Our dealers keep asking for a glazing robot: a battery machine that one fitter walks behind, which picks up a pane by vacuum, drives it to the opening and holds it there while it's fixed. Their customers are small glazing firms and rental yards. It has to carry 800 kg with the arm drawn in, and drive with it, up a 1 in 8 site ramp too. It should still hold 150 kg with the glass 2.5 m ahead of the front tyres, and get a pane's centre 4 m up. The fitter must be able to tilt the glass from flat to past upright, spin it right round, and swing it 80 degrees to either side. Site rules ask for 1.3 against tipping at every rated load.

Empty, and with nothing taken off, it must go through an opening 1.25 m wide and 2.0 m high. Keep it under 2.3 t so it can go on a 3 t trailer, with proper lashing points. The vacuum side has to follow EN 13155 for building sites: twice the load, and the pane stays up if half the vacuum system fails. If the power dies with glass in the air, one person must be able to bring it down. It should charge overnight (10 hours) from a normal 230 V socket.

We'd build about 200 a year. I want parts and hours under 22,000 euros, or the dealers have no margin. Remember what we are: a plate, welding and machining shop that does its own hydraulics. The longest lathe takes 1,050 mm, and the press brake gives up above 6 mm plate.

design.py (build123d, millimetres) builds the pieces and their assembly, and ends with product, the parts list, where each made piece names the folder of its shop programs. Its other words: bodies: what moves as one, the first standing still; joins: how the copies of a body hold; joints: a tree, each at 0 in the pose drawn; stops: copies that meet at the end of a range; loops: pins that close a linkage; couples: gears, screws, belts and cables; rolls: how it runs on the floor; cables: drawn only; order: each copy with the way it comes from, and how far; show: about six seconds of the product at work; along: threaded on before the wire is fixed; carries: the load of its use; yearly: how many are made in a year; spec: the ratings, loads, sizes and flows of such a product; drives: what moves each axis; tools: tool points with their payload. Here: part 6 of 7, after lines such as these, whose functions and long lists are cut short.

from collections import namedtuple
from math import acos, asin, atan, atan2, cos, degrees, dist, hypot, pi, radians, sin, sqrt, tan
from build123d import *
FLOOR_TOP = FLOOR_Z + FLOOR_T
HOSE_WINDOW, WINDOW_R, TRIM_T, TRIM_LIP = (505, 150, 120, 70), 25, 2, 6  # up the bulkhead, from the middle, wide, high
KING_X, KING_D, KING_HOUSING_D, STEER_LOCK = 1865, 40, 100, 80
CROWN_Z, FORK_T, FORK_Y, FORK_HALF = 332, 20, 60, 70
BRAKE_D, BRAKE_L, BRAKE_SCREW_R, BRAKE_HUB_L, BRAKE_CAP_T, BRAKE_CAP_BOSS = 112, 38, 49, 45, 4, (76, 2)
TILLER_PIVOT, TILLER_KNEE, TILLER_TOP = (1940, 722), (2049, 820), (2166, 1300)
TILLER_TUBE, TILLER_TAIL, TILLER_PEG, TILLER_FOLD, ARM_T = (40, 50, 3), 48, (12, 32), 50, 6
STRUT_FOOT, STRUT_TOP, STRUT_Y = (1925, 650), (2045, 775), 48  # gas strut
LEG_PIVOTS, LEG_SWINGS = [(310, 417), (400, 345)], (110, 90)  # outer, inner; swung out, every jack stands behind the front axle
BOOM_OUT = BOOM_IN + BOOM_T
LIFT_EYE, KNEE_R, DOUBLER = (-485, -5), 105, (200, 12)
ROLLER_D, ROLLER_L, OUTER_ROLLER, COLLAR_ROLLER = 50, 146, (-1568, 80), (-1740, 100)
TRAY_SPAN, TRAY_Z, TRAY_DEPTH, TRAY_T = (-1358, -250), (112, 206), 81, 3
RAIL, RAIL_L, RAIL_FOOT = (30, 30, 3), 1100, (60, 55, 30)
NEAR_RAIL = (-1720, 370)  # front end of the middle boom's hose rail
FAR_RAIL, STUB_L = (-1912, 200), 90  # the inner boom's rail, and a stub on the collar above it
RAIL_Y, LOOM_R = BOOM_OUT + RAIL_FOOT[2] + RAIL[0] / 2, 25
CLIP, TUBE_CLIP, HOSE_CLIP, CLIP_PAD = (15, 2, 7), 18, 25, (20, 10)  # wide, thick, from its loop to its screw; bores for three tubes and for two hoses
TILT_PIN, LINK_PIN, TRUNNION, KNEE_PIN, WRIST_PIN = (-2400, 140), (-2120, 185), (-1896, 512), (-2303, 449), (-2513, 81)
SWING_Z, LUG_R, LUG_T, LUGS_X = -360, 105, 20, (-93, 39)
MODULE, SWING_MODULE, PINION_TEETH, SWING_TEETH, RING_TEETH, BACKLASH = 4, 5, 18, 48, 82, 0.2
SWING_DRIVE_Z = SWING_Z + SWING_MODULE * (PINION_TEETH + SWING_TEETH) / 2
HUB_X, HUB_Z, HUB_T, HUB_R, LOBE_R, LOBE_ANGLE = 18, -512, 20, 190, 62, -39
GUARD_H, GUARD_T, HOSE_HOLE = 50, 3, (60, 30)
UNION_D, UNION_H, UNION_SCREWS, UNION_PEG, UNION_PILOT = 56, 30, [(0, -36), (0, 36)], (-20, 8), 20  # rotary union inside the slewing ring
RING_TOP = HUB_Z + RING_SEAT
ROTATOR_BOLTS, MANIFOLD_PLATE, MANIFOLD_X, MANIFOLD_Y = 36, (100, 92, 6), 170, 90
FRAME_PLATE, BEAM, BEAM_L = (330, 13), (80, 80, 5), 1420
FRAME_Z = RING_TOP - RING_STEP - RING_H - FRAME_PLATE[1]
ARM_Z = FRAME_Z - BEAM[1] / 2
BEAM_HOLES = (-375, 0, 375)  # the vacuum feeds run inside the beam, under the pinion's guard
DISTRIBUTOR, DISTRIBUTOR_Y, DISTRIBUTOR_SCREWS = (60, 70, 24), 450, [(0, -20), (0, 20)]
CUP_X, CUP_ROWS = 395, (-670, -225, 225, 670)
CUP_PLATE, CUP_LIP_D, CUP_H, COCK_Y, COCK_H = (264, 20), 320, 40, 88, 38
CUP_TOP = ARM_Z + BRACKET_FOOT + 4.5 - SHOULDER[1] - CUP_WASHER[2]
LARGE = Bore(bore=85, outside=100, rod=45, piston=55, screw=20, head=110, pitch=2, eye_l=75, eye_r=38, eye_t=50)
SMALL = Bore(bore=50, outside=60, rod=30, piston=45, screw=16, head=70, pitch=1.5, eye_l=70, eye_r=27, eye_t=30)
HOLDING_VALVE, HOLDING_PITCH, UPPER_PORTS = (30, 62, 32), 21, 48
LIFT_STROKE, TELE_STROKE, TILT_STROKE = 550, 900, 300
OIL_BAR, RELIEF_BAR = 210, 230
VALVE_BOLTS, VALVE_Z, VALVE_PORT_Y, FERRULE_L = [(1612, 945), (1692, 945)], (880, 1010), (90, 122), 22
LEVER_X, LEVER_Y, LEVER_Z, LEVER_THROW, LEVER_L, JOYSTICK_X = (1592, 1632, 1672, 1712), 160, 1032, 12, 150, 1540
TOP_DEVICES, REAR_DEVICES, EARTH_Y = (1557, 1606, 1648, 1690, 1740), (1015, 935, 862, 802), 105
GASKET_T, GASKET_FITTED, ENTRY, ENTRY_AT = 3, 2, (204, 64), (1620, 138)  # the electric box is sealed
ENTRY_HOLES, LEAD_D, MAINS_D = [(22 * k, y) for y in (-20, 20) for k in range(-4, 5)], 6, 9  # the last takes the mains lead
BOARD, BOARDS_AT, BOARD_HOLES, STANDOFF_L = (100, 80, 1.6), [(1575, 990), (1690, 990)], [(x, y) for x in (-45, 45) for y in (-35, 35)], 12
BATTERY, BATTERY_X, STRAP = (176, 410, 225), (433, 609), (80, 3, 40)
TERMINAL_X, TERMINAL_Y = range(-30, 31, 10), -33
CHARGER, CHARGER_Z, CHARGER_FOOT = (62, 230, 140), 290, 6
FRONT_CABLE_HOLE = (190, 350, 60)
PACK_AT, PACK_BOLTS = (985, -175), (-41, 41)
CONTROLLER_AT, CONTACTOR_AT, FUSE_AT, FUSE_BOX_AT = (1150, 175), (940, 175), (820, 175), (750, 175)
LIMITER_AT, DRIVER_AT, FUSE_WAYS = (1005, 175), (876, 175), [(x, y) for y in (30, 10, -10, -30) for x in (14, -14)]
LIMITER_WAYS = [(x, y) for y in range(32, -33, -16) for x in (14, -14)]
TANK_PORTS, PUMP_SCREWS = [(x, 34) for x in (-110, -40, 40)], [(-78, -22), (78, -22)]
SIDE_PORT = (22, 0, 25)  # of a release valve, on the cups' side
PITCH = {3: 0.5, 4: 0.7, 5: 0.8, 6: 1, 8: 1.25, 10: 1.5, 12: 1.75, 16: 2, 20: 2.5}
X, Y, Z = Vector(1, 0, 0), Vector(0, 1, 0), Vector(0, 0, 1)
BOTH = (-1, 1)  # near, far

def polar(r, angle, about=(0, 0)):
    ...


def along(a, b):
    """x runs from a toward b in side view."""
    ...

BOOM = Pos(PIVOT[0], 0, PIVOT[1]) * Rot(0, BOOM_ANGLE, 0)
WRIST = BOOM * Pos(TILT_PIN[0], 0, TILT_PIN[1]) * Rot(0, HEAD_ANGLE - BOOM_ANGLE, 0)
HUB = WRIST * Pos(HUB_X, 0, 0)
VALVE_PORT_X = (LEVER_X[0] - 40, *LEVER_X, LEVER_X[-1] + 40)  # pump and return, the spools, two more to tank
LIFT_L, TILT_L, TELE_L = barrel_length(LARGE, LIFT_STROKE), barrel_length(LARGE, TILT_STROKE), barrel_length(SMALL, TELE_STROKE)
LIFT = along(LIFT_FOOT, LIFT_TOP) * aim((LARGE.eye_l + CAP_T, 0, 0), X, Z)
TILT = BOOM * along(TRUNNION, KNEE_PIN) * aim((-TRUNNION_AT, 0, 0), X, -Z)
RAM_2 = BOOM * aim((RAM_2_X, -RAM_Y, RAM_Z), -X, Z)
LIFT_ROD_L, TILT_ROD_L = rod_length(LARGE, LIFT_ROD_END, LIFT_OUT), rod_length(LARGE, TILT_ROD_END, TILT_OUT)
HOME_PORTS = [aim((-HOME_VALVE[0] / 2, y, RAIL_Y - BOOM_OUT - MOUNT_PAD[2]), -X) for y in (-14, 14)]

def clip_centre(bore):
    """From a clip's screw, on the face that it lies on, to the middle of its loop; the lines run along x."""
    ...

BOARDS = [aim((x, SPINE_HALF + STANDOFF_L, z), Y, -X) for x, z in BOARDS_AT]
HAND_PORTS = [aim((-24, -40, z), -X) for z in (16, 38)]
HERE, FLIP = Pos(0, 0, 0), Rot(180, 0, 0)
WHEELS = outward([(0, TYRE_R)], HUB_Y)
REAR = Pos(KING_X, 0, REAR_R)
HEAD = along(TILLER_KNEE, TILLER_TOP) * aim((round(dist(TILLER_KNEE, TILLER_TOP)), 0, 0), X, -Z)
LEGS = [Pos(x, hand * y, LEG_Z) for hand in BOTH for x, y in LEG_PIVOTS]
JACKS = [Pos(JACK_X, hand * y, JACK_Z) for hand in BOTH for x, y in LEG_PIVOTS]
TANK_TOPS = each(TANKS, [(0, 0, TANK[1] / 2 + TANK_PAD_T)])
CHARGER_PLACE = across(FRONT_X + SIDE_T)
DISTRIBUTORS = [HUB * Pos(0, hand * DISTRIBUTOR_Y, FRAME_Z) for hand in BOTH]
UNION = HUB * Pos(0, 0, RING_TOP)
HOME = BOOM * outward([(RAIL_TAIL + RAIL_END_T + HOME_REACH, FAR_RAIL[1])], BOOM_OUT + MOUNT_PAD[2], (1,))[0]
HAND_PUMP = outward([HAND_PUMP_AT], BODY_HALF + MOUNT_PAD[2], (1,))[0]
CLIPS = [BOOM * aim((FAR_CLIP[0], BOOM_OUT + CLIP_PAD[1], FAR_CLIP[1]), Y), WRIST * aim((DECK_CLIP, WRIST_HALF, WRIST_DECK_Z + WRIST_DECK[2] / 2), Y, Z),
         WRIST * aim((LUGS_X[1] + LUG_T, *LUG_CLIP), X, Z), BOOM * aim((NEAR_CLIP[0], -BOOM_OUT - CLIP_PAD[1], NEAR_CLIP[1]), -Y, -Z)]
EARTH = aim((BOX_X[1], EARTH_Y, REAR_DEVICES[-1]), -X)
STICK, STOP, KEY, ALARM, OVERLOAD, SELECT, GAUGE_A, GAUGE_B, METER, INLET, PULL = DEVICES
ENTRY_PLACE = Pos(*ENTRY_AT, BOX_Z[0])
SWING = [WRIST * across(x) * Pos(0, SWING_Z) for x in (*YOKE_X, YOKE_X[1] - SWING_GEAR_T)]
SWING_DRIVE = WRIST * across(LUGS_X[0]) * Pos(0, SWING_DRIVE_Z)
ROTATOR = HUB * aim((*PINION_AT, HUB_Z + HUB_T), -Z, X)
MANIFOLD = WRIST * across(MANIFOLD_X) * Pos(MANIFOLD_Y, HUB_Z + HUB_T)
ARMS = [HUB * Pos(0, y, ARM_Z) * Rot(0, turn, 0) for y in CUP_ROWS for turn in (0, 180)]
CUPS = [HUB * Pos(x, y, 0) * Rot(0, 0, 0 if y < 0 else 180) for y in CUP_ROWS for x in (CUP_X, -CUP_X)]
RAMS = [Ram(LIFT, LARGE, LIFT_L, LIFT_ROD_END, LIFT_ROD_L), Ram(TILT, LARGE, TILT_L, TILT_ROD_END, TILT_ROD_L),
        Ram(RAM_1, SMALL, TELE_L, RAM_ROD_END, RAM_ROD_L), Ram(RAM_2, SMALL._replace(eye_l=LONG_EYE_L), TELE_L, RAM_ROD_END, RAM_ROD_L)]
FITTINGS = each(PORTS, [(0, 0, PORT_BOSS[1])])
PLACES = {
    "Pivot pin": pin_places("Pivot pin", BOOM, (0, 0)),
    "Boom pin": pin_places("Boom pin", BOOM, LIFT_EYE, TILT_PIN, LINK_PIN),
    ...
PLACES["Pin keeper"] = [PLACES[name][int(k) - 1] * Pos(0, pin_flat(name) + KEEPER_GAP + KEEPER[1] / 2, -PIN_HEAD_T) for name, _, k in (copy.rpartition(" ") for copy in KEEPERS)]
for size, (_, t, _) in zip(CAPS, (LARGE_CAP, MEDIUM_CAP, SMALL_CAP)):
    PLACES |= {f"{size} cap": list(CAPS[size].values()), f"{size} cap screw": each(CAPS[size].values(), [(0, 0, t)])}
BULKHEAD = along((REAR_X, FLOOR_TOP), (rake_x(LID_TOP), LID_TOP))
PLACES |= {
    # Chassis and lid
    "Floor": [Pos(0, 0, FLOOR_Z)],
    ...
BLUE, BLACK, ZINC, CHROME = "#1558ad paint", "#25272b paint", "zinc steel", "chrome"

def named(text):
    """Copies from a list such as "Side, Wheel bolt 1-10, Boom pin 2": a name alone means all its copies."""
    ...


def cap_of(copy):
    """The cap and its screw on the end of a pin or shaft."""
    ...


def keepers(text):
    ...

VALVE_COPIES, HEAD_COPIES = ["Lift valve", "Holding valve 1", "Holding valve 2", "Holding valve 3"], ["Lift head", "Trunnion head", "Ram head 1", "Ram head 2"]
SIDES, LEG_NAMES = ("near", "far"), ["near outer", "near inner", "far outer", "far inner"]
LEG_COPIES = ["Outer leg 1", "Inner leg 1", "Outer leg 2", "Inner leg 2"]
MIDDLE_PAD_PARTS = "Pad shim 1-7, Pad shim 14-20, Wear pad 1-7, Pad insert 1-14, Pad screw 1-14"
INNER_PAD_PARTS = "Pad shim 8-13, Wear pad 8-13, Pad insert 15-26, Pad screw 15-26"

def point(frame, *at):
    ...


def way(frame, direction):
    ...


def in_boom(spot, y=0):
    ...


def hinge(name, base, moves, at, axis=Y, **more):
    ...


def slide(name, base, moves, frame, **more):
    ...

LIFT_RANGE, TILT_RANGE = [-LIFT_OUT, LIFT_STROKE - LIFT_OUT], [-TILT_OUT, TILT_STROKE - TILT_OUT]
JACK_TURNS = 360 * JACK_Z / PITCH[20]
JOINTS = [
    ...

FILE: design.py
    slide("second stage", "middle boom", "inner boom", RAM_2, range=[0, TELE_STROKE]),
    hinge("boom roller", "boom", "boom roller", in_boom(OUTER_ROLLER)),
    hinge("collar roller", "middle boom", "collar roller", in_boom(COLLAR_ROLLER)),
    hinge("head tilt", "inner boom", "wrist", WRIST.position),  # 139 degrees, set by its cylinder and links
    hinge("straight links", "inner boom", "straight links", in_boom(LINK_PIN)),
    hinge("knee", "straight links", "bow links", in_boom(KNEE_PIN)),
    hinge("trunnion", "inner boom", "tilt barrel", in_boom(TRUNNION)),
    slide("tilt cylinder", "tilt barrel", "tilt rod", TILT, range=TILT_RANGE),
    hinge("side turn", "wrist", "yoke", SWING[0].position, way(WRIST, X), range=[-90, 90]),
    hinge("swing pinion", "wrist", "swing pinion", SWING_DRIVE.position, way(WRIST, X)),
    hinge("rotation", "yoke", "frame", point(HUB, 0, 0, HUB_Z), way(HUB, Z)),  # all round: only vacuum crosses it, through the rotary union
    hinge("rotator pinion", "yoke", "rotator pinion", ROTATOR.position, way(HUB, Z)),
    *[slide(f"{name} lock", "chassis", f"{name} lock", place, range=[0, 100], loose=True) for name, place in zip(LEG_NAMES, PLACES["Lock pin"])],
    # A leg is swung by hand, and its lock pin then holds it folded or out
    *[hinge(f"{name} leg", "chassis", f"{name} leg", LEGS[k].position, BOTH[k // 2] * Z, range=[0, LEG_SWINGS[k % 2]], holds_by=named(f"Lock pin {k + 1}, Leg root {k + 1}"),
            **({"after": {f"{LEG_NAMES[k - 1]} leg": LEG_SWINGS[0]}} if k % 2 else {})) for k, name in enumerate(LEG_NAMES)],
    # A jack's range is listed down to level ground; it has 16 mm more for hollows, until its handwheel meets the nut
    *[{**slide(f"{name} jack", f"{name} leg", f"{name} jack", place, range=[-JACK_TURNS, 0]), "type": "screw", "pitch": PITCH[20]} for name, place in zip(LEG_NAMES, JACKS)],
    *[hinge(f"lever {k}", "chassis", f"lever {k}", place.position, X, range=[-LEVER_THROW, LEVER_THROW], holds_by=named(f"Valve bank, Lever {k}")) for k, place in enumerate(PLACES["Lever"], 1)],
]
STOPS = [
    {"joint": "steer", "at": STEER_LOCK, "between": named("Stop peg 3, Stop peg 1")}, {"joint": "steer", "at": -STEER_LOCK, "between": named("Stop peg 3, Stop peg 2")},
    *[{"joint": "tiller", "at": at, "between": named("Tiller stop, Steering arm 1")} for at in (0, TILLER_FOLD)],
    *[{"joint": joint, "at": at, "between": named(f"{size} piston {k}, {size} {end} {k}")}
      for joint, size, k, ends in (("lift cylinder", "Large", 1, LIFT_RANGE), ("tilt cylinder", "Large", 2, TILT_RANGE),
                                   ("first stage", "Small", 1, (0, TELE_STROKE)), ("second stage", "Small", 2, (0, TELE_STROKE)))
      for at, end in zip(ends, ("end cap", "gland"))],
    *[{"joint": f"{name} leg", "at": LEG_SWINGS[(k - 1) % 2], "between": named(f"Leg root {k}, Leg stop {k}")} for k, name in enumerate(LEG_NAMES, 1)],
    *[{"joint": f"{name} jack", "at": 0, "between": named(f"Jack screw {k}, Jack nut {k}")} for k, name in enumerate(LEG_NAMES, 1)],
    # The spools end the levers' travel inside the valve bank, at the same angle as the slots in the box
    *[{"joint": f"lever {k}", "at": hand * LEVER_THROW, "between": named(f"Lever {k}, Valve box")} for k in range(1, 5) for hand in BOTH],
]
LOOPS = [
    {"between": ["lift rod", "boom"], "at": in_boom(LIFT_EYE), "axis": list(Y)},
    {"between": ["bow links", "wrist"], "at": in_boom(WRIST_PIN), "axis": list(Y)},
    {"between": ["tilt rod", "straight links"], "at": in_boom(KNEE_PIN), "axis": list(Y)},
    {"between": ["strut rod", "tiller"], "at": [STRUT_TOP[0], STRUT_Y, STRUT_TOP[1]], "axis": list(Y)},
]
COUPLES = [
    {"follows": "swing pinion", "drive": "side turn", "ratio": -SWING_TEETH / PINION_TEETH, "between": named("Swing pinion, Swing gear")},
    {"follows": "rotator pinion", "drive": "rotation", "ratio": -RING_TEETH / PINION_TEETH, "between": named("Rotator pinion, Slewing outer")},
    {"follows": "boom roller", "drive": "first stage", "between": named("Roller 1, Middle tube"), "friction": True},
    {"follows": "collar roller", "drive": "second stage", "between": named("Roller 2, Inner tube"), "friction": True},
]


def thrust(size, bar=OIL_BAR, pulling=False):
    return round(bar / 10 * pi / 4 * (size.bore**2 - pulling * size.rod**2))


# The pump gives 5 L/min at 210 bar, and the relief valve opens at 230. The lift works on a lever of up to 0.48 m.
# A cylinder's brake is its double counterbalance valve, which holds both ways and opens with about 55 bar in the other hose.
# Side turn: the motor's 40 Nm at 100 bar, by 40:1 and 48:18, less 14% lost. Rotation: 180 Nm by 82:18, less 5%; it lifts an upright 800 kg that is held 100 off centre.
# Travel: unless the grip switch stands at "release", the controller keeps to 1 km/h, with ramps of 0.4 m/s2; the motor's brake gives 450 Nm a wheel.
DRIVES = [
    *[{"joint": f"{name} wheel", "by": named(f"Transaxle, Half shaft {k}"), "rated": 140, "peak": 620, "speed": 480, "brake": True,
       "with": f"{SIDES[k % 2]} wheel"} for k, name in enumerate(SIDES, 1)],
    {"joint": "lift cylinder", "by": named("Lift barrel, Lift rod"), "rated": thrust(LARGE), "peak": thrust(LARGE, RELIEF_BAR), "speed": 15, "brake": True},
    *[{"joint": joint, "by": named(parts), "rated": thrust(SMALL), "peak": thrust(SMALL, RELIEF_BAR), "speed": 42, "brake": True}
      for joint, parts in (("first stage", "Ram barrel 1, First rod"), ("second stage", "Ram barrel 2, Second rod"))],
    {"joint": "tilt cylinder", "by": named("Tilt barrel, Tilt rod"), "rated": thrust(LARGE, pulling=True), "peak": thrust(LARGE, RELIEF_BAR, True), "speed": 20, "brake": True},
    {"joint": "side turn", "by": named("Swing drive, Swing shaft"), "rated": 3650, "peak": 4000, "speed": 8, "brake": True},
    {"joint": "rotation", "by": named("Rotator, Rotator shaft"), "rated": 780, "peak": 1250, "speed": 6, "brake": True},
]


# ======== Order of assembly

def put(text, direction=Z, travel=120, frame=None):
    """A step for each copy. It comes from that direction of its own place, or of the frame."""
    return [{"put": [copy], "from": way(frame or PLACES[copy.rpartition("-")[0]][int(copy.rpartition("-")[2]) - 1], direction), "travel": travel} for copy in named(text)]


def both_sides(text, travel=120):
    """The first half of the copies from the near side, the rest from the far side."""
    steps = put(text, -Y, travel, HERE)
    return steps[:len(steps) // 2] + put(text, Y, travel, HERE)[len(steps) // 2:]


def together(text, direction, travel=120, frame=HERE):
    return [{"put": named(text), "from": way(frame, direction), "travel": travel}]


def group(name, *steps):
    return [{"group": name, "steps": [step for run in steps for step in run]}]


def fit(name, direction, travel, frame=HERE):
    return [{"put": ["@" + name], "from": way(frame, direction), "travel": travel}]


def pinned(text):
    return [step for copy in named(text) for step in put(copy.replace("-", " "), -Z, 230) + put(cap_of(copy))]


def sprung_in(text):
    """Rubber rings are stretched or folded into their grooves, and split rings sprung open; "opened" is the nearest word."""
    return [{"put": [copy], "in_place": "opened"} for copy in named(text)]

def cylinder_steps(name, size, k, ports, barrel_steps, rod_steps):
    frame, ram = RAMS[ports - 1].frame, RAMS[ports - 1]
    return (group(f"{name} gland", put(f"{size} gland {k}"), sprung_in(f"{size} back-up ring {k}, {size} O-ring {k}, {size} rod seal {k}, {size} wiper {k}"),
                  put(HEAD_COPIES[ports - 1]))
            + group(f"{name} piston", put(f"{size} piston {k}"), sprung_in(f"{size} piston seal {k}, {size} guide ring {2 * k - 1}-{2 * k}, {size} rod ring {k}"))
            + group(f"{name} rod", rod_steps, fit(f"{name} gland", -Z, ram.rod + 100, frame), fit(f"{name} piston", -Z, 100, frame), put(f"{size} piston screw {k}"))
            + group(f"{name} cylinder", barrel_steps, fit(f"{name} rod", Z, ram.barrel + 100, frame), put(f"{VALVE_COPIES[ports - 1]}, Elbow {ports}")))


# Each weldment is welded, bored and painted before anything is fitted to it; here its pieces go in where it is first needed
ORDER = [
    # Chassis
    *put("Floor"), *group("column", put("Backbone 2"), put("Foot boss 2, Front web, Rear web, Spine end, Deck, Keel, Rod sleeve, Spine weight 2", -Y, 150, HERE),
                          put("Spine weight 1, Foot boss 1, Backbone 1", -Y, 150, HERE), put(keepers("Foot pin"), -Z),
                          put("Pivot boss 1", Z, 200), put("Kingpin housing", Z, 220), put("Stop peg 1-2", -Z)),
    *fit("column", Z, 300), *put("Battery stop"), *put("Front wall", Z, 400, HERE), *both_sides("Bulkhead", 300), *both_sides("Side"),
    *put("Leg beam", -Z, 120, HERE), *put("Leg knee", Z, 120, HERE), *put("Lashing eye", -X, 120, HERE), *put("Rear eye", -Z, 120, HERE), *put("Mount pad 1"),
    *put("Nose plate", -X, 120, HERE), *put("Axle shelf", Z, 300), *put("Bumper", -Z), *put("Boss bush 1-2"), *sprung_in("Window trim, Wall grommet"),
    # Front axle and wheels
    *together("Transaxle, Traction motor, Half shaft", -Z, 300), *put("Saddle bolt", Z, 250), *put("Hub key", Z, 60),
    *[step for k, name in enumerate(SIDES, 1) for step in
      group(f"{name} wheels", put(f"Wheel hub {k}"), put(f"Hub flange {2 * k - 1}", -Z), put(f"Hub flange {2 * k}"),
            together(f"Rim {2 * k - 1}, Tyre {2 * k - 1}", -Z, 150, WHEELS[k - 1]), together(f"Rim {2 * k}, Tyre {2 * k}", Z, 150, WHEELS[k - 1]), put(f"Wheel bolt {10 * k - 9}-{10 * k}"))
      + fit(f"{name} wheels", Z, 250, WHEELS[k - 1]) + put(cap_of(f"Half shaft-{k}"))],
    # Steering
    *group("fork", put("Crown"), put("Kingpin"), put("Stop peg 3"), put("Fork arm"), put("Axle housing", -Z),
           together("Wheel bearing outer 1, Wheel bearing inner 1", Y), put("Rear axle", -Z, 180), put("Bearing spacer"), together("Wheel bearing outer 2, Wheel bearing inner 2", -Y),
           put("Small key 1", Z, 12), together("Brake, Brake rotor", -Y), put(cap_of("Rear axle-1")), put("Brake cap, Brake screw"),
           together("Rear rim, Rear tyre", Y, 200), put("Wheel bolt 21-25")),
    *together("Taper cup 1, Taper cone 1", -Z), *put("Kingpin seal 1", -Z), *fit("fork", -Z, 320), *put("Cone spacer, Kingpin shim", Z, 280), *together("Taper cup 2, Taper cone 2", Z, 150),
    *put("Kingpin seal 2, Kingpin spacer, Boot", Z, 150), *put("Grease nipple"), *put("Kingpin key", Z, 60),
    *group("steering head", put("Steering block"), both_sides("Steering arm")), *fit("steering head", Z, 120), *put(cap_of("Kingpin-1"), Z, 200),
    *group("tiller", put("Tiller crank"), put("Tiller tube"), put("Strut lug", -Z), put("Tiller bush"), together("Tiller head, Belly button, Butterfly", Z, 120, HEAD), put("Head bolt, Head nut")),
    *fit("tiller", X, 200, along(TILLER_PIVOT, TILLER_KNEE)), *pinned("Tiller pin"), *put("Tiller stop"), *put("Strut bush"), *together("Strut tube, Strut rod", Y), *put("Strut screw"),
    # Counterweights
    *put("Weight rod", Z, 650), *both_sides("Weight plate", 300), *both_sides("Weight face"), *put("Weight nut"),
    # Cylinders
    *cylinder_steps("lift", "Large", 1, 1, put("Lift barrel") + put("Large end cap 1", -Z) + put("Port boss 1-2") + put("Lift eye 1", Y) + put("Eye bush 1"),
                    put("Lift rod") + put("Lift eye 2", Y) + put("Eye bush 2")),
    *cylinder_steps("tilt", "Large", 2, 2, put("Tilt barrel") + put("Large end cap 2", -Z) + put("Port boss 3-4"),
                    put("Tilt rod") + put("Tilt eye", Y) + put("Eye collar", -Z, round(TILT_ROD_L) + 100) + put("Knee bush")),
    *cylinder_steps("first", "Small", 1, 3, put("Ram barrel 1") + put("Small end cap 1", -Z) + put("Port boss 5-6") + put("Ram eye 1", Y), put("First rod")),
    *cylinder_steps("second", "Small", 2, 4, put("Ram barrel 2") + put("Small end cap 2", -Z) + put("Port boss 7-8, Ram flange"), put("Second rod") + put("Long eye", Y)),
    *fit("lift cylinder", Z, 600, LIFT), *put("Foot pin", -Z, 150), *put(cap_of("Foot pin-1")), *put("Load sensor"),
    # Under the lid
    *put("Charger", Z, 120), *put("Unit screw 15-18"), *put("Power pack, Controller, Contactor, Fuse, Fuse box, Load limiter, Rotator driver", Z, 700), *put("Pack bolt"), *put("Unit screw 1-14", Z, 600),
    *put("Battery, Battery strap, Strap bolt", Z, 600),
    *[step for k, name in enumerate(SIDES, 1) for step in
      group(f"{name} vacuum set", put(f"Tank {k}"), put(f"Tank end {2 * k - 1}-{2 * k}, Tank pad {k}, Port strip {k}, Pump pad {k}, Filter {k}, Vacuum switch {k}, Release valve {k}"),
            put(f"Vacuum switch {k + 2}, Vacuum pump {k}, Unit screw {17 + 2 * k}-{18 + 2 * k}")) + fit(f"{name} vacuum set", Z, 400) + put(f"Tank bolt {2 * k - 1}-{2 * k}")],
    # Booms
    *group("outer boom", put("Boom side 2"), put("Rod boss 2, Boom top, Boom bottom, Boom tail, Rod boss 1, Boom side 1", -Y, 200, HERE), put("Mouth tie", -Z),
           both_sides("Doubler"), both_sides("Ear"), put("Lifting bar", Z, 200, BOOM), put("Guide boss 1-5, Mount pad 2"), put(keepers("Pivot pin, Boom pin 1, Roller pin 1"), -Z)),
    *fit("outer boom", Z, 300, BOOM), *pinned("Pivot pin, Boom pin 1"),
    *group("middle boom", put("Middle tube"), put("Collar plate", -Z), both_sides("Collar side"), put(f"Collar bridge, Guide boss 6-8, {MIDDLE_PAD_PARTS}"),
           put(keepers("Roller pin 2"), -Z), put("Rail foot 1, Rail foot 3"), put("Hose rail 1", -Y), put("Hose stub", Y),
           fit("second cylinder", X, 400, BOOM), put("Ram screw", Z, TELE_L + 50)),
    *fit("middle boom", -X, 1800, BOOM),
    *group("inner boom", put("Inner tube"), put("Cheek rib", -Z, 400), put("Link boss", Z, 150), both_sides("Cheek"), both_sides("Trunnion ear"),
           put(keepers("Boom pin 2-3, Cheek pin"), -Z), put("Rail foot 2, Clip pad"), put("Hose rail 2", Y), put("Rail end"), put(INNER_PAD_PARTS)),
    *fit("inner boom", -X, 1950, BOOM),
    *[step for k in (1, 2) for step in group(f"roller {k}", put(f"Roller {k}, Roller bush {2 * k - 1}-{2 * k}")) + fit(f"roller {k}", -Z, 120, BOOM) + pinned(f"Roller pin {k}")],
    *put("Short plug, Long plug"),
    *fit("first cylinder", Z, 70, BOOM), *put("Rod bolt"), *put("Short ear spacer, Long ear spacer", Z, 200, BOOM), *pinned("Ear pin"),
    *put("Short cheek spacer, Long cheek spacer", Z, 250, BOOM), *pinned("Cheek pin"),
    *put("Home valve, Mount bolt 3-4, Reel, Unit screw 25-26"),
    *put("Tray spacer"), *put("Tray", -Y), *put("Tray screw"), *[{"put": [copy], "in_place": "tied"} for copy in named("Hose strap")],
    # Tilt
    *[step for k in (1, 2) for step in group(f"trunnion bearing {k}", put(f"Trunnion disc {k}, Trunnion bush {k}"))],
    *group("tilt drive", fit("tilt cylinder", Z, 100), fit("trunnion bearing 1", -Y, 60), fit("trunnion bearing 2", Y, 60)), *fit("tilt drive", Z, 250, BOOM), *put("Trunnion screw, Trunnion dowel"),
    *group("straight links", put("Link brace"), both_sides("Straight link"), put(keepers("Link pin 1"), -Z), put("Link bush")), *fit("straight links", -X, 450, BOOM), *pinned("Boom pin 3"),
    *group("wrist", put("Wrist deck"), put("Wrist ear", Z, 120, WRIST), put("Pivot boss 2", Z, 200), put("Front lug, Rear lug, Gusset", -Z, 120, WRIST), both_sides("Mesh guard"),
           put(keepers("Link pin 2, Swing pin"), -Z), put("Boss bush 3-4")),
    *fit("wrist", -X, 300, WRIST), *pinned("Boom pin 2"),
    *group("bow links", put("Bow tube"), both_sides("Bow link"), put("Bow bush")), *fit("bow links", -X, 300, BOOM), *pinned("Link pin"),
    # Head
    *group("swing drive", together("Swing drive, Swing shaft", Z), put("Swing pinion"), put(cap_of("Swing shaft-1"))),
    *fit("swing drive", -X, 200, WRIST), *put("Drive screw"),
    *group("frame", put("Beam"), put("Frame plate, Beam end"), put("Socket", X), put("Distributor, Distributor screw"), sprung_in("Beam grommet")),
    *group("rotator", together("Rotator, Rotator shaft", Z), put("Rotator pinion"), put(cap_of("Rotator shaft-1"))),
    *group("yoke", put("Hub plate"), put("Front yoke, Rear yoke, Manifold plate", Z, 120, WRIST), put("Ring guard, Guard floor", -Z), put("Swing gear", Y, 300), put("Yoke bush, Gear screw"),
           put("Manifold", Y), put("Manifold screw"), fit("rotator", Z, 160, WRIST), put("Rotator screw, Inclinometer, Unit screw 29-30"), sprung_in("Hub grommet"),
           together("Union housing, Union spindle", -Z, 120, WRIST), put("Unit screw 27-28"), together("Slewing inner, Slewing outer", -Z, 120, WRIST), put("Inner ring screw")),
    *fit("yoke", -Z, 300, WRIST), *put("Swing shim", Y, 200, WRIST), *pinned("Swing pin"), *fit("frame", -Z, 120, WRIST), *put("Outer ring screw"), *put("Tube clip, Hose clip, Clip screw"),
    *[step for k in range(1, 9) for step in
      group(f"cup {k}", put(f"Cup plate {k}"), put(f"Cup lip {k}", -Z), together(f"Cock {k}, Cock knob {k}", Z, 60, WRIST), put(f"Cup washer {4 * k - 3}-{4 * k}, Cup spring {4 * k - 3}-{4 * k}"),
            put(f"Cup bracket {2 * k - 1}-{2 * k}", Y), put(f"Cup screw {4 * k - 3}-{4 * k}"))
      + group(f"arm {k}", put(f"Arm {k}"), put(f"Arm sleeve {2 * k - 1}-{2 * k}")) + fit(f"arm {k}", X, 200, ARMS[k - 1])
      + put(f"Arm plug {k}, Clamp screw {k}, Arm nut {k}, Socket screw {2 * k - 1}-{2 * k}") + fit(f"cup {k}", -Z, 120, WRIST) + put(f"Arm bolt {k}, Arm nut {k + 8}")],
    # Boxes
    *group("valve box", put("Valve box"), put("Clinch nut 1-6", Z, 30), put("Joystick"), put("Panel nut 1", Z, 50), put("Selector, Hose union, Unit screw 23-24")),
    *fit("valve box", -Y, 200),
    *group("electric box", put("Electric box"), put("Clinch nut 7-12", Z, 30), put("Standoff, Earth stud", -Z), put("Earth nut", Z, 30),
           put("Box lip, Box roof"), put("Box floor", -Z), sprung_in("Entry plate"), put("Box gasket"),
           put("Stop button, Key switch, Alarm lamp, Overload lamp, Grip switch"), put("Panel nut 2-6", Z, 45),
           put("Gauge, Battery meter, Mains inlet"), put("Panel nut 7-9", Z, 45), [{"put": named("Panel nut 10"), "path": [[-45, 0, 0], [0, 0, 50], [0, 200, 0]]}]),
    *fit("electric box", Y, 200),
    {"put": named("Valve bank, Lever"), "path": [[0, 0, -125], [0, -250, 0]]}, *put("Valve screw, Box screw", Z, 200), *put("Knob, Dump valve, Lowering knob"), *put("Panel nut 11", Z, 50),
    *[{"put": [copy], "path": [[0, 20, 0], [0, 0, -60], [0, 200, 0]]} for copy in named("Relay board")], *put("Board screw", Z, 30), *put("Box cover, Cover screw"),
    # Legs and lid
    *[step for k, name in enumerate(SIDES, 1) for step in
      group(f"{name} leg bracket", put(f"Leg back {k}"), put(f"Leg plate {2 * k - 1}-{2 * k}", Y), put(f"Leg stop {2 * k - 1}-{2 * k}", -X, 150))
      + fit(f"{name} leg bracket", BOTH[k - 1] * Y, 120) + put(f"Bracket bolt {2 * k - 1}-{2 * k}, Beam bolt {2 * k - 1}-{2 * k}", Z, 200)],
    *[step for k in (2, 1, 4, 3) for step in
      group(f"{LEG_NAMES[k - 1]} leg", put(LEG_COPIES[k - 1]), put(f"Leg root {k}", -X), put(f"Leg end {k}, Jack nut {k}"), put(f"Jack screw {k}", -Z, 260), put(f"Handwheel {k}, Handwheel screw {k}"))
      + fit(f"{LEG_NAMES[k - 1]} leg", BOTH[k > 2] * Y, 250) + put(f"Leg pin {k}", -Z) + put(f"{cap_of(f'Leg pin-{k}')}, Lock pin {k}")],
    *group("lid", put("Lid top"), both_sides("Near bevel, Far bevel"), both_sides("Lid lip"), both_sides("Lid cheek")),
    {"put": ["@lid"], "path": [[0, 0, 20], [-1700, 0, 0]]}, *put("Lid screw, Hand pump, Mount bolt 1-2"),
]


# ======== Hoses and cables

def via(body, frame, *points):
    """Stations that a line passes."""
    return [(body, Vector(point(frame, *at)), None) for at in points]


def mouth(body, frame, at, out=Z):
    """Where a line leaves a port or terminal."""
    return [(body, Vector(point(frame, *at)), Vector(way(frame, out)))]


def fixed(*points):
    return via("chassis", HERE, *points)


def courses(stations):
    """The way that a line runs at each of its stations."""
    ways = []
    for k, (_, p, out) in enumerate(stations):
        before, after = stations[max(k - 1, 0)][1], stations[min(k + 1, len(stations) - 1)][1]
        ways.append((out * (-1 if k else 1) if out else sum((step.normalized() for step in (p - before, after - p) if step.length), Vector())).normalized())
    return ways


def line(d, finish, *runs):
    stations = [station for run in runs for station in run]
    return {"d": d, "finish": finish, "through": [[body, [round(v, 1) for v in p], [round(v, 3) for v in ahead]] for (body, p, _), ahead in zip(stations, courses(stations))]}


HOSE, WIRE, RED, TUBE = "black rubber", "black plastic", "red plastic", "white plastic"
# Thermoplastic hose DN6 for 300 bar bends to a radius of 40, polyurethane tube to 25. With VG32 at 20 C, 5 L/min lose 1.5 bar a metre: 35 bar in the tilt's hoses, 26 in the side turn's
HOSE_D, TUBE_D, LOOM_PITCH = 12, 8, 12.5
LOOM_Y = -BOOM_OUT - (TRAY_DEPTH - TRAY_T) / 2
WRAP_D, WRAP_PITCH, STRAND_D = 4, 14, 18
# Where six hoses and three thin lines lie in the loom: sideways, up. In the tray they lie flat, the thin ones inside the fold
ROUND_SEATS = [polar(15.5, 155 + 46 * k) for k in range(6)] + [polar(5, 150 + 120 * k) for k in range(3)]
FLAT_SEATS = [((k - 2.5) * LOOM_PITCH, 0) for k in range(6)] + [((k - 1) * LOOM_PITCH, 10) for k in range(3)]


def in_plane(body, y, *spots):
    """Stations in the boom's side view."""
    return via(body, BOOM, *[(x, y, z) for x, z in spots])


# Each telescope stage has a loop of its own, which rolls 450 forward while the stage goes out 900. A loop is drawn riding with the stage that draws it
# Nine lines run behind the column, round the knee, fold back in the tray, and rise in the first loop to the middle boom's rail. Two end on the second cylinder.
# Seven go on through a bight at the collar to the second loop, which lies on the far side between the stub and the inner boom's rail
ON_NEAR_RAIL, ON_FAR_RAIL = [z + RAIL[1] / 2 + LOOM_R for _, z in (NEAR_RAIL, FAR_RAIL)]
KNEE = [(194, 58), (146, 156), (40, 212), (-101, 222), (-215, 172), (-275, 160)]
BEHIND_COLUMN = [(1885, 0, 1095), (1952, 0, 1205)]
TO_TRAY = via("chassis", Pos(0, LOOM_Y, 0), *BEHIND_COLUMN) + in_plane("boom", LOOM_Y, *KNEE)
IN_TRAY = (in_plane("boom", LOOM_Y, (-400, 135), (-520, 122), (-600, 121), (-1200, 121), (-1250, 121), *[polar(42, angle, (-1275, 163)) for angle in range(270, 89, -30)], (-1250, 205), (-1160, 205))
           + in_plane("middle boom", LOOM_Y, (-620, 205), (-540, 205)))
FIRST_LOOP = in_plane("middle boom", -RAIL_Y, (-440, 216), (-384, 248), (-362, 302), (-400, 375), (-507, ON_NEAR_RAIL), (-630, ON_NEAR_RAIL), (-740, ON_NEAR_RAIL))
ALONG_RAIL = in_plane("middle boom", -RAIL_Y, (-1100, ON_NEAR_RAIL), (-1380, ON_NEAR_RAIL), (-1450, ON_NEAR_RAIL))
BIGHT = (in_plane("middle boom", -RAIL_Y - 27, (-1530, 407)) + in_plane("middle boom", -RAIL_Y - 42, (-1586, 355), (-1598, 275), (-1598, 180), (-1618, 125), (-1668, 104), (-1718, 125), (-1738, 180), (-1745, 260))
         + via("middle boom", BOOM, (-1755, -160, 345), (-1764, -135, 400), (-1770, -80, 424), (-1772, 0, 424), (-1772, 55, 422), (-1752, 104, 415), (-1703, RAIL_Y, ON_NEAR_RAIL)))
SECOND_LOOP = (in_plane("middle boom", RAIL_Y, (-1660, ON_NEAR_RAIL), (-1625, ON_NEAR_RAIL))
               + in_plane("inner boom", RAIL_Y, *[polar((ON_NEAR_RAIL - ON_FAR_RAIL) / 2, angle, (-1160, (ON_NEAR_RAIL + ON_FAR_RAIL) / 2)) for angle in range(90, -91, -45)],
                          (-1260, ON_FAR_RAIL), (-1720, ON_FAR_RAIL), (-1800, ON_FAR_RAIL)))
LOOM = TO_TRAY + IN_TRAY + FIRST_LOOP + ALONG_RAIL + BIGHT + SECOND_LOOP


def section_axes(points):
    """At each point of a run, its sideways and upward directions, without twist."""
    steps, sideways, axes = [(b - a).normalized() for a, b in zip(points, points[1:])], Y, []
    for before, after in zip(steps[:1] + steps, steps + steps[-1:]):
        ahead = (before + after).normalized()
        sideways = (sideways - ahead * sideways.dot(ahead)).normalized()
        axes.append((sideways, sideways.cross(ahead)))
    return axes


def loom(k, last=SECOND_LOOP):
    """Line k of the loom, to the end of the stretch last."""
    stations = []
    for station, (sideways, up) in zip(LOOM[:LOOM.index(last[-1]) + 1], section_axes([p for _, p, _ in LOOM])):
        lane, layer = (FLAT_SEATS if station in IN_TRAY else ROUND_SEATS)[k]
        stations.append((station[0], station[1] + sideways * lane + up * layer, None))
    return stations


def wrap(stations, r=LOOM_R - WRAP_D / 2):
    """Spiral wrap round a stretch of the loom, or of one hose."""
    spine = Edge.make_spline([p for _, p, _ in stations], tangents=courses(stations), scale=False)
    count = round(4 * spine.length / WRAP_PITCH)
    points = spine.positions([n / count for n in range(count + 1)])
    turns = [(min(stations, key=lambda station: (station[1] - p).length)[0], p + (sideways * cos(n * pi / 2) + up * sin(n * pi / 2)) * r, None)
             for n, (p, (sideways, up)) in enumerate(zip(points, section_axes(points)))]
    return line(WRAP_D, WIRE, turns)


def wrapped(*runs):
    """A hose in its own spiral wrap."""
    stations = [station for run in runs for station in run]
    return [line(HOSE_D, HOSE, stations), wrap(stations, (HOSE_D + WRAP_D) / 2)]


def window(hand, lane, row):
    """Through a bulkhead's window, toward the rear."""
    up, out, _, _ = HOSE_WINDOW
    return via("chassis", BULKHEAD, *[(up + 18 * row, hand * (out + 16 * lane), z) for z in (45, -35)])


def valve_port(k, outer):
    return mouth("chassis", HERE, (VALVE_PORT_X[k], -VALVE_PORT_Y[outer], VALVE_Z[0] - FERRULE_L), -Z)


def under_valves(k, outer):
    return valve_port(k, outer) + fixed((VALVE_PORT_X[k], -VALVE_PORT_Y[outer], 790))


def up_the_column(lane, layer):
    """From under the valve box, behind the selector, to the loom."""
    x, y = 1843 + LOOM_PITCH * layer, -72 - LOOM_PITCH * lane
    return fixed((x - 100, y - 26, 700 - 8 * layer), (x - 60, y - 16, 690 - 8 * layer), (x - 30, y - 8, 718 - 8 * layer), (x - 20, y - 2, 780), (x - 8, y, 880), (x + 4, y - 14, 990))


def far_knee(lane):
    """Stations in a plane beside the boom's far side, from behind the column round the knee."""
    y = 104 + LOOM_PITCH * lane
    return fixed((1885, y - 12, 1110), (1952, y, 1205)) + in_plane("boom", y, *KNEE[:4])


def between_boxes(lane):
    """Up behind the column, and over to its far side."""
    y = 14 * lane - 28
    return fixed((1775, y, 770), (1800, y + 25, 930), (1832, y + 85, 1035))


def through_clip(body, k, bore, seat, forward):
    """A line's station in a clip; forward is 1 where it runs along the clip's x."""
    return mouth(body, CLIPS[k], Vector(clip_centre(bore)) + Vector(0, *seat), -forward * X)


def ram_port(body, k, union=0):
    """An elbow, or one of a holding valve's three unions."""
    return mouth(body, FITTINGS[k], (25, union * HOLDING_PITCH, 19), X)


def union(k):
    return mouth("chassis", PLACES["Hose union"][k], (0, 0, 28 + FERRULE_L))


def terminal(board, k):
    return via("chassis", BOARDS[board], (TERMINAL_X[k], -110, 12)) + mouth("chassis", BOARDS[board], (TERMINAL_X[k], TERMINAL_Y - 4, BOARD[2] + 4), -Y)


def behind(device, x=0, y=0):
    """The back of a panel device."""
    return mouth("chassis", device, (x, y, -42), -Z)


def to_board(device, x, board, k):
    """A lead inside the electric box, from a device in its roof."""
    start, end = device.position.X + x, BOARDS_AT[board][0] - TERMINAL_X[k]
    return line(4, WIRE, behind(device, x), fixed((start, LEVER_Y + 4 * k, 930), ((start + end) / 2, 135 + 2 * k, 842)), terminal(board, k))


def far_window(k):
    return window(1, k // 3 - 2.5, k % 3 - 1)


def into_box(k):
    """From the far window up through hole k of the entry plate."""
    x, y = ENTRY_AT[0] + ENTRY_HOLES[k][0], ENTRY_AT[1] + ENTRY_HOLES[k][1]
    bend = fixed((x - 45, y, 668 + 14 * (k % 3))) if x > 1580 else []
    return far_window(k) + bend + [station for z in (-12, 14) for station in mouth("chassis", ENTRY_PLACE, (*ENTRY_HOLES[k], z), -Z)]


def from_floor(k):
    """Up between the column and the far tank, and into the electric box."""
    y = 92 + 7 * (k % 5)
    return fixed((1040, y, 470 + 6 * k), (1180, y, 600 + 4 * k), (1300, y + 20, 650 + 2 * k)) + into_box(k)


def from_tank(circuit, k):
    """The near circuit's leads cross under the lid, ahead of the lift cylinder."""
    z = 664 + 8 * (k % 5)
    return fixed(*[(1085, -110, z), (1060, 20, z + 8), (1150, 115, z + 8)] * (circuit == 0), (1320, 110 + 5 * k, z + 8)) + into_box(k)


def post_of(at, x, y, height):
    return mouth("chassis", HERE, (at[0] + x, at[1] + y, FLOOR_TOP + height + 14))


def pole(k, hand):
    return post_of((BATTERY_X[k], 0), 0, hand * 165, BATTERY[2])


def tank_unit(k, port, at, out):
    return mouth("chassis", TANK_TOPS[k] * Pos(*TANK_PORTS[port]), at, out)


def coil(k):
    """From a distributor, coiled beside an arm, to its cup's cock. An inner cup's tube crosses its arm beyond the socket, and stays outside the circle that the pinion's guard sweeps."""
    row, hand = CUP_ROWS[k // 2], -BOTH[k % 2]
    half, top = BOTH[row > 0], FRAME_Z + DISTRIBUTOR[2] / 2
    inner = abs(row) < DISTRIBUTOR_Y
    toward, y, z = half * BOTH[not inner], row - half * (78 if inner else 70), FRAME_Z + (-28 if inner else 12)
    lead_in = ([(hand * 50, row + half * 135, top - 2), (hand * 170, row + half * 75, top - 6), (hand * 235, row + half * 15, top - 8), (hand * 254, y + half * 42, z + 31)] if inner
               else [(hand * 48, y - half * 60, top + 22)])
    turns = [(hand * ((262 if inner else 85) + 5.5 * n), y + toward * 30 * sin(n * pi / 2), z + 30 * cos(n * pi / 2)) for n in range(9 if inner else 37)]
    return line(TUBE_D, TUBE, mouth("frame", HUB, (hand * 18, half * DISTRIBUTOR_Y + toward * DISTRIBUTOR[1] / 2, top), toward * Y), via("frame", HUB, *lead_in, *turns),
                via("frame", HUB, (hand * (CUP_X - 68), y + toward * 46, z + 38), (hand * (CUP_X - 20), y + toward * 44, z + 34)), mouth("frame", CUPS[k], (0, COCK_Y, CUP_TOP + COCK_H)))


def feed(circuit, half):
    """From the rotary union down into the beam, along inside it, and out to a distributor."""
    y, z, hole, wall = 5 * half, ARM_Z + 5 * circuit, half * BEAM_HOLES[2], BEAM[0] / 2
    r = (RING_TOP - UNION_H - 12 - z) / 2
    return line(TUBE_D, TUBE, mouth("frame", UNION * Rot(0, 0, half * (21 - 9 * circuit)), (UNION_D / 2, 0, -UNION_H - 12), X),
                via("frame", HUB, *[(x, half * w * (1.6 - 0.6 * circuit), up) for w, (x, up) in zip((10, 8, 5), (polar(r, angle, (wall + 2, z + r)) for angle in (50, 0, -50)))]),
                mouth("frame", HUB, (wall, y, z), X), mouth("frame", HUB, (8, y + half * 32, z), -half * Y), mouth("frame", HUB, (8, hole - half * 32, z), -half * Y), mouth("frame", HUB, (wall, hole, z), -X),
                via("frame", HUB, (76, hole + half * (36 - 8 * circuit), FRAME_Z - 16 + 5 * circuit)),
                mouth("frame", DISTRIBUTORS[half > 0], (DISTRIBUTOR[0] / 2, -half * 7 * circuit, DISTRIBUTOR[2] / 2), X))


def to_manifold(k):
    """Thin line k of three, along the far cheek and down the wrist. It crosses the tilt's axis and the side turn's on the axis itself, between two clips,
    so neither joint lengthens its way in any pose."""
    seat, lane = ROUND_SEATS[6 + k], 9 * (k - 1)
    return (via("inner boom", BOOM, (-1990, 116 + lane, ON_FAR_RAIL - 18)) + through_clip("inner boom", 0, TUBE_CLIP, seat, -1)
            + via("inner boom", BOOM, (-2355, 110 + lane, 170), (TILT_PIN[0], 112 + lane, TILT_PIN[1])) + via("wrist", WRIST, (-8, 100 + lane, -48))
            + through_clip("wrist", 1, TUBE_CLIP, seat, -1) + via("wrist", WRIST, (26 + seat[0], 90 + seat[1], -150), (70 + seat[0], 84 + seat[1], -180)) + through_clip("wrist", 2, TUBE_CLIP, seat, -1)
            + via("wrist", WRIST, (86 + lane, 44, -296), (100 + lane, 0, SWING_Z))
            + via("yoke", WRIST, (124 + lane, -6, -402 + lane)) + mouth("yoke", MANIFOLD, (2 - MANIFOLD_PLATE[0] / 2, 66 + 1.5 * lane, -14), -X))


def to_swing_drive(k):
    """A side-turn hose crosses to the near cheek's clip. From there it is free up to its port, and its bight behind the cheek pays out what the tilt asks."""
    lane, port = LOOM_PITCH * (k - 0.5), SWING_DRIVE_Z + (60, -68)[k]
    x, z = polar(46, 225, (-1818 - lane, 365))
    bight = via("inner boom", BOOM, (x, lane / 2 - 112, z)) + in_plane("inner boom", lane - 116, *[polar(46, angle, (-1818 - lane, 273)) for angle in range(90, -91, -45)])
    return (via("inner boom", BOOM, (-1880, 140 + lane, 290), (-1868, 128 + lane, 372), (-1826 - lane, 66, 426), (-1820 - lane, -55, 436), (-1846 - lane, -102, 412))
            + through_clip("inner boom", 3, HOSE_CLIP, (-lane, 0), 1) + bight
            + via("wrist", WRIST, (-85, -110, port + 10 + 20 * k), (-128, -108, port + 2 + 8 * k), (-162, -80, port)) + mouth("wrist", SWING_DRIVE, (-26, port - SWING_DRIVE_Z, -80), -X))


PACK = Pos(*PACK_AT, FLOOR_TOP)
SWING_HOSES = [line(HOSE_D, HOSE, under_valves(4, k), up_the_column(k, -1), loom(2 + k), to_swing_drive(k)) for k in (0, 1)]
HYDRAULICS = [
    # Pump and return
    *[line(13, HOSE, mouth("chassis", PACK, (0, 35 * hand, 199)), fixed(*run), window(-1, 1.2 * hand - 1, -1), fixed((1535, -125 - 20 * hand, 700)), valve_port(0, hand > 0))
      for hand, run in ((-1, [(975, -190, 470), (990, -125, 560), (1120, -108, 640)]), (1, [(995, -125, 450), (1080, -112, 530), (1250, -124, 600)]))],
    # From each holding valve to its cylinder's other port
    *[line(10, ZINC, ram_port(body, k), ram_port(body, k + 1)) for body, k in (("boom", 4), ("middle boom", 6))],
    *wrapped(ram_port("lift barrel", 0), ram_port("lift barrel", 1)),
    *wrapped(ram_port("tilt barrel", 3), via("tilt barrel", TILT, (72, 20, 290), (50, 48, 205), (72, 22, 120)), ram_port("tilt barrel", 2)),
    # Lift
    line(HOSE_D, HOSE, under_valves(1, 0), fixed((1550, -105, 690)), window(-1, -2.4, 0)[::-1], fixed((1290, -88, 640)),
         via("lift barrel", LIFT, (20, 85, 290), (75, 45, 190), (87, 23, 120)), ram_port("lift barrel", 0, -1)),
    line(HOSE_D, HOSE, under_valves(1, 1), fixed((1550, -122, 705)), window(-1, -1.4, 1)[::-1], fixed((1290, -105, 670)),
         via("lift barrel", LIFT, (20, 98, 315), (100, 45, 250), (107, -14, 185), (90, -21, 115)), ram_port("lift barrel", 0, 1)),
    # Without current: the hand pump draws both stages in, which opens the home valve; the knob's cable then lets the lift drain through that to tank
    line(HOSE_D, HOSE, under_valves(5, 0), fixed((1740, -70, 700), (1725, 0, 640), (1660, 120, 585), (1450, 290, 575), (1300, 318, 470)), mouth("chassis", HAND_PUMP * HAND_PORTS[0], (0, 0, FERRULE_L))),
    line(HOSE_D, HOSE, mouth("chassis", HAND_PUMP * HAND_PORTS[1], (0, 0, FERRULE_L)),
         fixed((1310, 336, 470), (1465, 305, 572), (1675, 132, 572), (1755, 0, 600), (1790, -110, 650), (1810, -148, 730)), union(6)),
    line(5, WIRE, mouth("lift barrel", FITTINGS[0], (0, 0, 2 * HOLDING_VALVE[2] + 8)), via("lift barrel", LIFT, (190, 14, 55), (190, 50, 160), (110, 105, 280)),
         fixed((1290, -122, 655)), window(-1, -0.6, 0), fixed((1580, -190, 690), (1670, -202, 770)), behind(PULL)),
    line(HOSE_D, HOSE, mouth("lift barrel", FITTINGS[0], (25, 0, UPPER_PORTS), X), via("lift barrel", LIFT, (124, 4, 140), (135, 40, 250), (40, 116, 345)), fixed((1290, -135, 682)),
         window(-1, -0.2, 1), fixed((1600, -142, 660), (1715, -60, 660)), between_boxes(2), far_knee(2), in_plane("boom", RAIL_Y + 3, (-340, 236), (-520, 200)),
         mouth("boom", HOME * HOME_PORTS[0], (0, 0, FERRULE_L))),
    line(HOSE_D, HOSE, under_valves(5, 1), fixed((1752, -90, 722), (1762, -35, 722)), between_boxes(3)[1:], far_knee(3), in_plane("boom", RAIL_Y + 15, (-340, 240), (-520, 226)),
         mouth("boom", HOME * HOME_PORTS[1], (0, 0, FERRULE_L))),
    # Telescope, by way of the selector; the first cylinder's hoses lie still on the boom's far side
    *[line(HOSE_D, HOSE, under_valves(2, 1 - k), fixed((1665, -150 + 30 * k, 690), (1745, -165 + 35 * k, 648), (1815, -170 + 40 * k, 710)), union(k)) for k in (0, 1)],
    *[line(HOSE_D, HOSE, union(2 + k), fixed((1822 + 18 * k, -100, 1030), (1845 + 14 * k, 20, 1052)), far_knee(k), in_plane("boom", 106 + LOOM_PITCH * k, (-480, 258), (-570, 330)),
           via("boom", BOOM, (-610, 98 + LOOM_PITCH * k, 440), (-690, 72 - 12 * k, 520 - 12 * k), *[(x, 59 - 42 * k, z) for x, z in (polar(48, angle, (-770, 488)) for angle in range(90, 271, 45))]),
           ram_port("boom", 4, 1 - 2 * k)) for k in (0, 1)],
    *[line(HOSE_D, HOSE, union(4 + k), loom(k, FIRST_LOOP), via("middle boom", BOOM, (-800, -140 - 12 * k, 430)),
           via("middle boom", BOOM, *[(*polar(60 - 14 * k, 270 - 45 * n, (-855, -77 - 28 * k)), z + 8 * k) for n, z in enumerate((452, 468, 476, 474, 464))]),
           ram_port("middle boom", 6, 2 * k - 1)) for k in (0, 1)],
    # Tilt
    *[line(HOSE_D, HOSE, under_valves(3, k), up_the_column(k, 0), loom(4 + k), via("inner boom", BOOM, (-1900, 108 + 14 * k, 300), (-1895, 120 + 14 * k, 400)),
           via("tilt barrel", BOOM, (-1790, 106 + 14 * k, 490), (-1690 + 15 * k, 62 - 10 * k, 600 + 20 * k), (-1725, 22 - 42 * k, 632)), ram_port("tilt barrel", 3, 2 * k - 1)) for k in (0, 1)],
    *SWING_HOSES, *[{"d": STRAND_D, "finish": WIRE, "through": hose["through"][-8:-1]} for hose in SWING_HOSES],
    wrap(TO_TRAY), wrap(FIRST_LOOP + ALONG_RAIL),
]
VACUUM = [
    *[line(TUBE_D, TUBE, mouth("chassis", TANK_TOPS[k], (-66, PUMP_SCREWS[0][1], 81), -X),
           via("chassis", TANK_TOPS[k], *[(*polar(31, angle, (-150, 5)), 74) for angle in (255, 215, 175, 135)]), tank_unit(k, 0, (-17, 0, 71), -X)) for k in (0, 1)],
    *[line(TUBE_D, HOSE, tank_unit(k, 2, (0, 13, 25), Y), fixed(*run), window(-1, 1.5 + k, 1), fixed((1620, -150 - 12 * k, 680)), up_the_column(k, 1), loom(8 - k), to_manifold(2 - k))
      for k, run in enumerate([[(1240, -128, 600), (1290, -150, 675)], [(1120, 110, 600), (1065, 0, 660), (1130, -130, 700), (1290, -175, 700)]])],
    *[line(LEAD_D, TUBE, tank_unit(k, 2, (-13, 0, SIDE_PORT[2]), -X), via("chassis", TANK_TOPS[k], (-2, 38, 55), (-8, 45, 115)), from_tank(k, 14 + k),
           fixed((1650 + 22 * k, 185, 880), (1690, 180, REAR_DEVICES[k] - 22)), behind(gauge)) for k, gauge in enumerate((GAUGE_A, GAUGE_B))],
    *[line(TUBE_D, TUBE, mouth("yoke", MANIFOLD, (20 * hand - 12, 62, -28), -Z),
           via("yoke", HUB, (84, 64 + 18 * hand, HUB_Z + 82), (64, 18 + 10 * hand, HUB_Z + 62), (HOSE_HOLE[0], 5 * hand, HUB_Z + 10)),
           mouth("yoke", UNION, (UNION_D / 2, 5 * hand, 6 - UNION_H), X)) for hand in BOTH],
    *[feed(circuit, half) for circuit in BOTH for half in BOTH],
    *[coil(k) for k in range(8)],
]
# 24 V, 2 x 120 Ah in series, fused at 250 A; the main contactor is held in through key switch (off, vacuum, drive) and stop button, so the button cuts every drive.
#   Traction rail, 35 mm2: the controller draws 135 A at most and gives the motor 550 A at its peak (3 x 35 mm2), with one lead each for its encoder and brake (1.5 A),
#   the rear brake (1 A), the tiller head, the charger's interlock and the grip switch, whose contact allows more than creep speed only at "release".
#   Pump rail, 35 mm2: power pack 115 A, by its own contactor. While a lever's switch is closed, the load limiter closes that contactor and, by a second output, the dump valve (0.8 A).
#   The limiter works out the load from the lift's two pressures, the reel's length and angle, and the head's inclinometer. It trips at 800 kg, or at the tipping load
#   over 1.3 if that is less, and when a sensor's lead fails. The dump valve then stays open, and no spool gets pressure, unless telescope-in is the only lever pulled, or,
#   with both stages in, lowering is. It stops the lift 5 mm short of its lower end, where the pressures would not tell the load, and on the way up at 45 degrees, as the legs may be folded. A fourth output lets the controller travel only
#   while 4.5 kNm are left against tipping; the brake asks 4.2. With the key at "drive" the overload lamp sounds, on its own cell, unless the limiter holds it quiet.
#   Control rail, 2 x 1.5 mm2, fused at 10 A: stop circuit, battery meter and, with the key at "drive", the load limiter, which feeds the pressure sensors by two cores each,
#   the reel by four, and the inclinometer by four cores of the rotator's lead.
#   Two vacuum rails, 2 x 1.5 mm2, each fused at 10 A ahead of the main fuse, each with its own pole of the key switch, contact of the grip switch and relay board (fuse 5 A).
#   On each, the tank's switch runs the pump (1.9 A) from -70 to -80 kPa, and the grip switch works the release valve (0.2 A), which without current leaves the cups on their tank.
#   A second switch, on the cups' side, holds the alarm relay in below -65 kPa. Lost vacuum, a cut lead or a blown fuse drops it, and sounds the alarm lamp,
#   which runs on its own cell while the grip switch stands at "hold".
#   Rotator rail, 2 x 2.5 mm2, fused at 25 A behind the contactor: the driver ramps the rotator (10 A, 17 A peak) over 1 s as the joystick is moved sideways;
#   fore and aft the joystick feeds the selector's coil (1.3 A).
# 230 V, 3 A: fused inlet to charger by three cores, with the earth on a stud of its own. The charger gives 24 V, 18 A through a fuse of 25 A.
#   Its interlock contact opens while the mains is on, and the controller then does not travel.
# A thin lead carries all its cores in one sheath
FEED, BUS, CONTROL_WAY, CHARGER_WAY, *VACUUM_WAYS, ROTATOR_IN, ROTATOR_WAY = [post_of(FUSE_BOX_AT, *spot, 40) for spot in FUSE_WAYS]
LIMITER_REEL, LIMITER_SUPPLY, LIMITER_TRAVEL, LIMITER_TILT, *LIMITER_SENSORS, LIMITER_LAMP, LIMITER_LEVERS, LIMITER_PUMP, LIMITER_DUMP = [post_of(LIMITER_AT, *spot, 50) for spot in LIMITER_WAYS]
DRIVER_SUPPLY, DRIVER_STICK, DRIVER_MOTOR = [post_of(DRIVER_AT, *spot, 30) for spot in FUSE_WAYS[5:]]
FUSE_IN, FUSE_OUT = [post_of(FUSE_AT, 0, y, 36) for y in (-28, 28)]

CONTACTOR_IN, CONTACTOR_OUT = [post_of(CONTACTOR_AT, 0, y, 95) for y in (20, -20)]
B_PLUS, B_MINUS, *PHASES = [post_of(CONTROLLER_AT, x, -45, 70) for x in range(-60, 61, 30)]
MOTOR = PLACES["Traction motor"][0]
HOLE_Y, HOLE_Z = FRONT_CABLE_HOLE[:2]


def along_far_side(y, z):
    """From the motor, through the front wall and past the batteries."""
    return fixed((190, HOLE_Y + y - 8, HOLE_Z + z), (255, HOLE_Y + y + 6, HOLE_Z + z), (350, 240 + y, HOLE_Z + z), (450, 242 + y, HOLE_Z + z), (850, 242 + y, HOLE_Z + z), (950, 242 + y, HOLE_Z + z))


# Under the spine, with a hanging loop for the steering's lock
TO_THE_FORK = (fixed((1300, 20, 345), (1450, -20, 335), (1530, -40, 325), (1570, -45, 262), (1640, -45, 250), (1672, -50, 315))
               + via("steering", HERE, (1750, -72, 336), (1800, -102, 312)))
ELECTRICS = [
    line(12, RED, pole(0, -1), fixed((sum(BATTERY_X) / 2, -165, 480)), pole(1, -1)),
    line(12, RED, pole(1, 1), fixed((690, 160, 490), (800, 150, 380)), FUSE_IN),
    line(12, RED, FUSE_OUT, fixed((830, 202, 315), (884, 198, 356)), CONTACTOR_IN),
    line(12, RED, CONTACTOR_OUT, fixed((1010, 142, 355)), B_PLUS),
    line(12, RED, CONTACTOR_OUT, fixed((950, 80, 365), (1000, -50, 375), (1100, -85, 372)), mouth("chassis", PACK, (150, 25, 185), Y)),
    line(12, WIRE, pole(0, 1), fixed((490, 130, 490), (750, 105, 490), (1060, 112, 385)), B_MINUS),
    line(12, WIRE, B_MINUS, fixed((1070, 85, 335), (1000, 10, 330), (1040, -70, 340)), mouth("chassis", PACK, (120, 45, 140), Y + Z)),
    *[line(12, WIRE, mouth("chassis", MOTOR, (15 - 15 * k, 80, 150)), along_far_side(y, z), fixed((1090 + 30 * k, 205, 352), (1140 + 30 * k, 150, 335)), PHASES[k])
      for k, (y, z) in enumerate([(8, -7), (8, 7), (-6, 7)])],
    line(6, WIRE, mouth("chassis", MOTOR, (0, 54, 216), Y), along_far_side(-6, -7), fixed((1060, 228, 320)), post_of(CONTROLLER_AT, -40, 45, 56)),
    line(6, WIRE, post_of(CONTROLLER_AT, 70, 20, 56), fixed((1250, 130, 330)), TO_THE_FORK, via("steering", HERE, (1830, -104, 262)),
         mouth("steering", REAR, (-20, -FORK_Y - FORK_T - 24, BRAKE_D / 2 - 4), Z - X / 3)),
    *[line(5, finish, mouth("chassis", CHARGER_PLACE, (y, CHARGER_Z + CHARGER[2] / 2, 30), Y), fixed((290, y + 10, 430), *run), end)
      for finish, y, run, end in ((WIRE, 70, [(363, 135, 462)], pole(0, 1)), (RED, 40, [(540, 75, 450), (690, 130, 440), (730, 168, 340)], CHARGER_WAY),
                                  (WIRE, 100, [(400, 110, 505), (700, 190, 505), (960, 200, 385), (1055, 215, 310)], post_of(CONTROLLER_AT, -70, 40, 56)))],
    line(MAINS_D, RED, mouth("chassis", CHARGER_PLACE, (0, CHARGER_Z + CHARGER[2] / 2, 30), Y), fixed((310, 10, 440), (700, 60, 600), (1200, 135, 712)), into_box(17)[:-1],
         mouth("chassis", ENTRY_PLACE, (*ENTRY_HOLES[17], 2), -Z), behind(INLET)),
    line(3, "green plastic", behind(INLET, 5), fixed((1735, 132, REAR_DEVICES[-1] + 6)), mouth("chassis", EARTH, (0, 0, 16))),
    # Control rail and stop circuit
    line(7, RED, FUSE_IN, fixed((800, 170, 290), (775, 198, 280)), FEED),
    line(7, WIRE, pole(0, 1), fixed((500, 205, 470), (680, 212, 450), (732, 203, 340)), BUS),
    line(LEAD_D, RED, CONTROL_WAY, fixed((785, 170, 340), (880, 120, 440)), from_floor(10), fixed((1590, 170, 920)), behind(KEY, -5)),
    line(4, WIRE, behind(KEY, 0, 5), fixed((1582, 165, 1002)), behind(STOP, 4)),
    line(LEAD_D, WIRE, mouth("chassis", HERE, (CONTACTOR_AT[0] - 28, CONTACTOR_AT[1], FLOOR_TOP + 75), -X), fixed((890, 165, 285), (920, 115, 410)), from_floor(9), behind(STOP, -4)),
    line(4, WIRE, behind(KEY, 0, -5), fixed((1625, 150, 920), (1700, 158, 864)), behind(METER)),
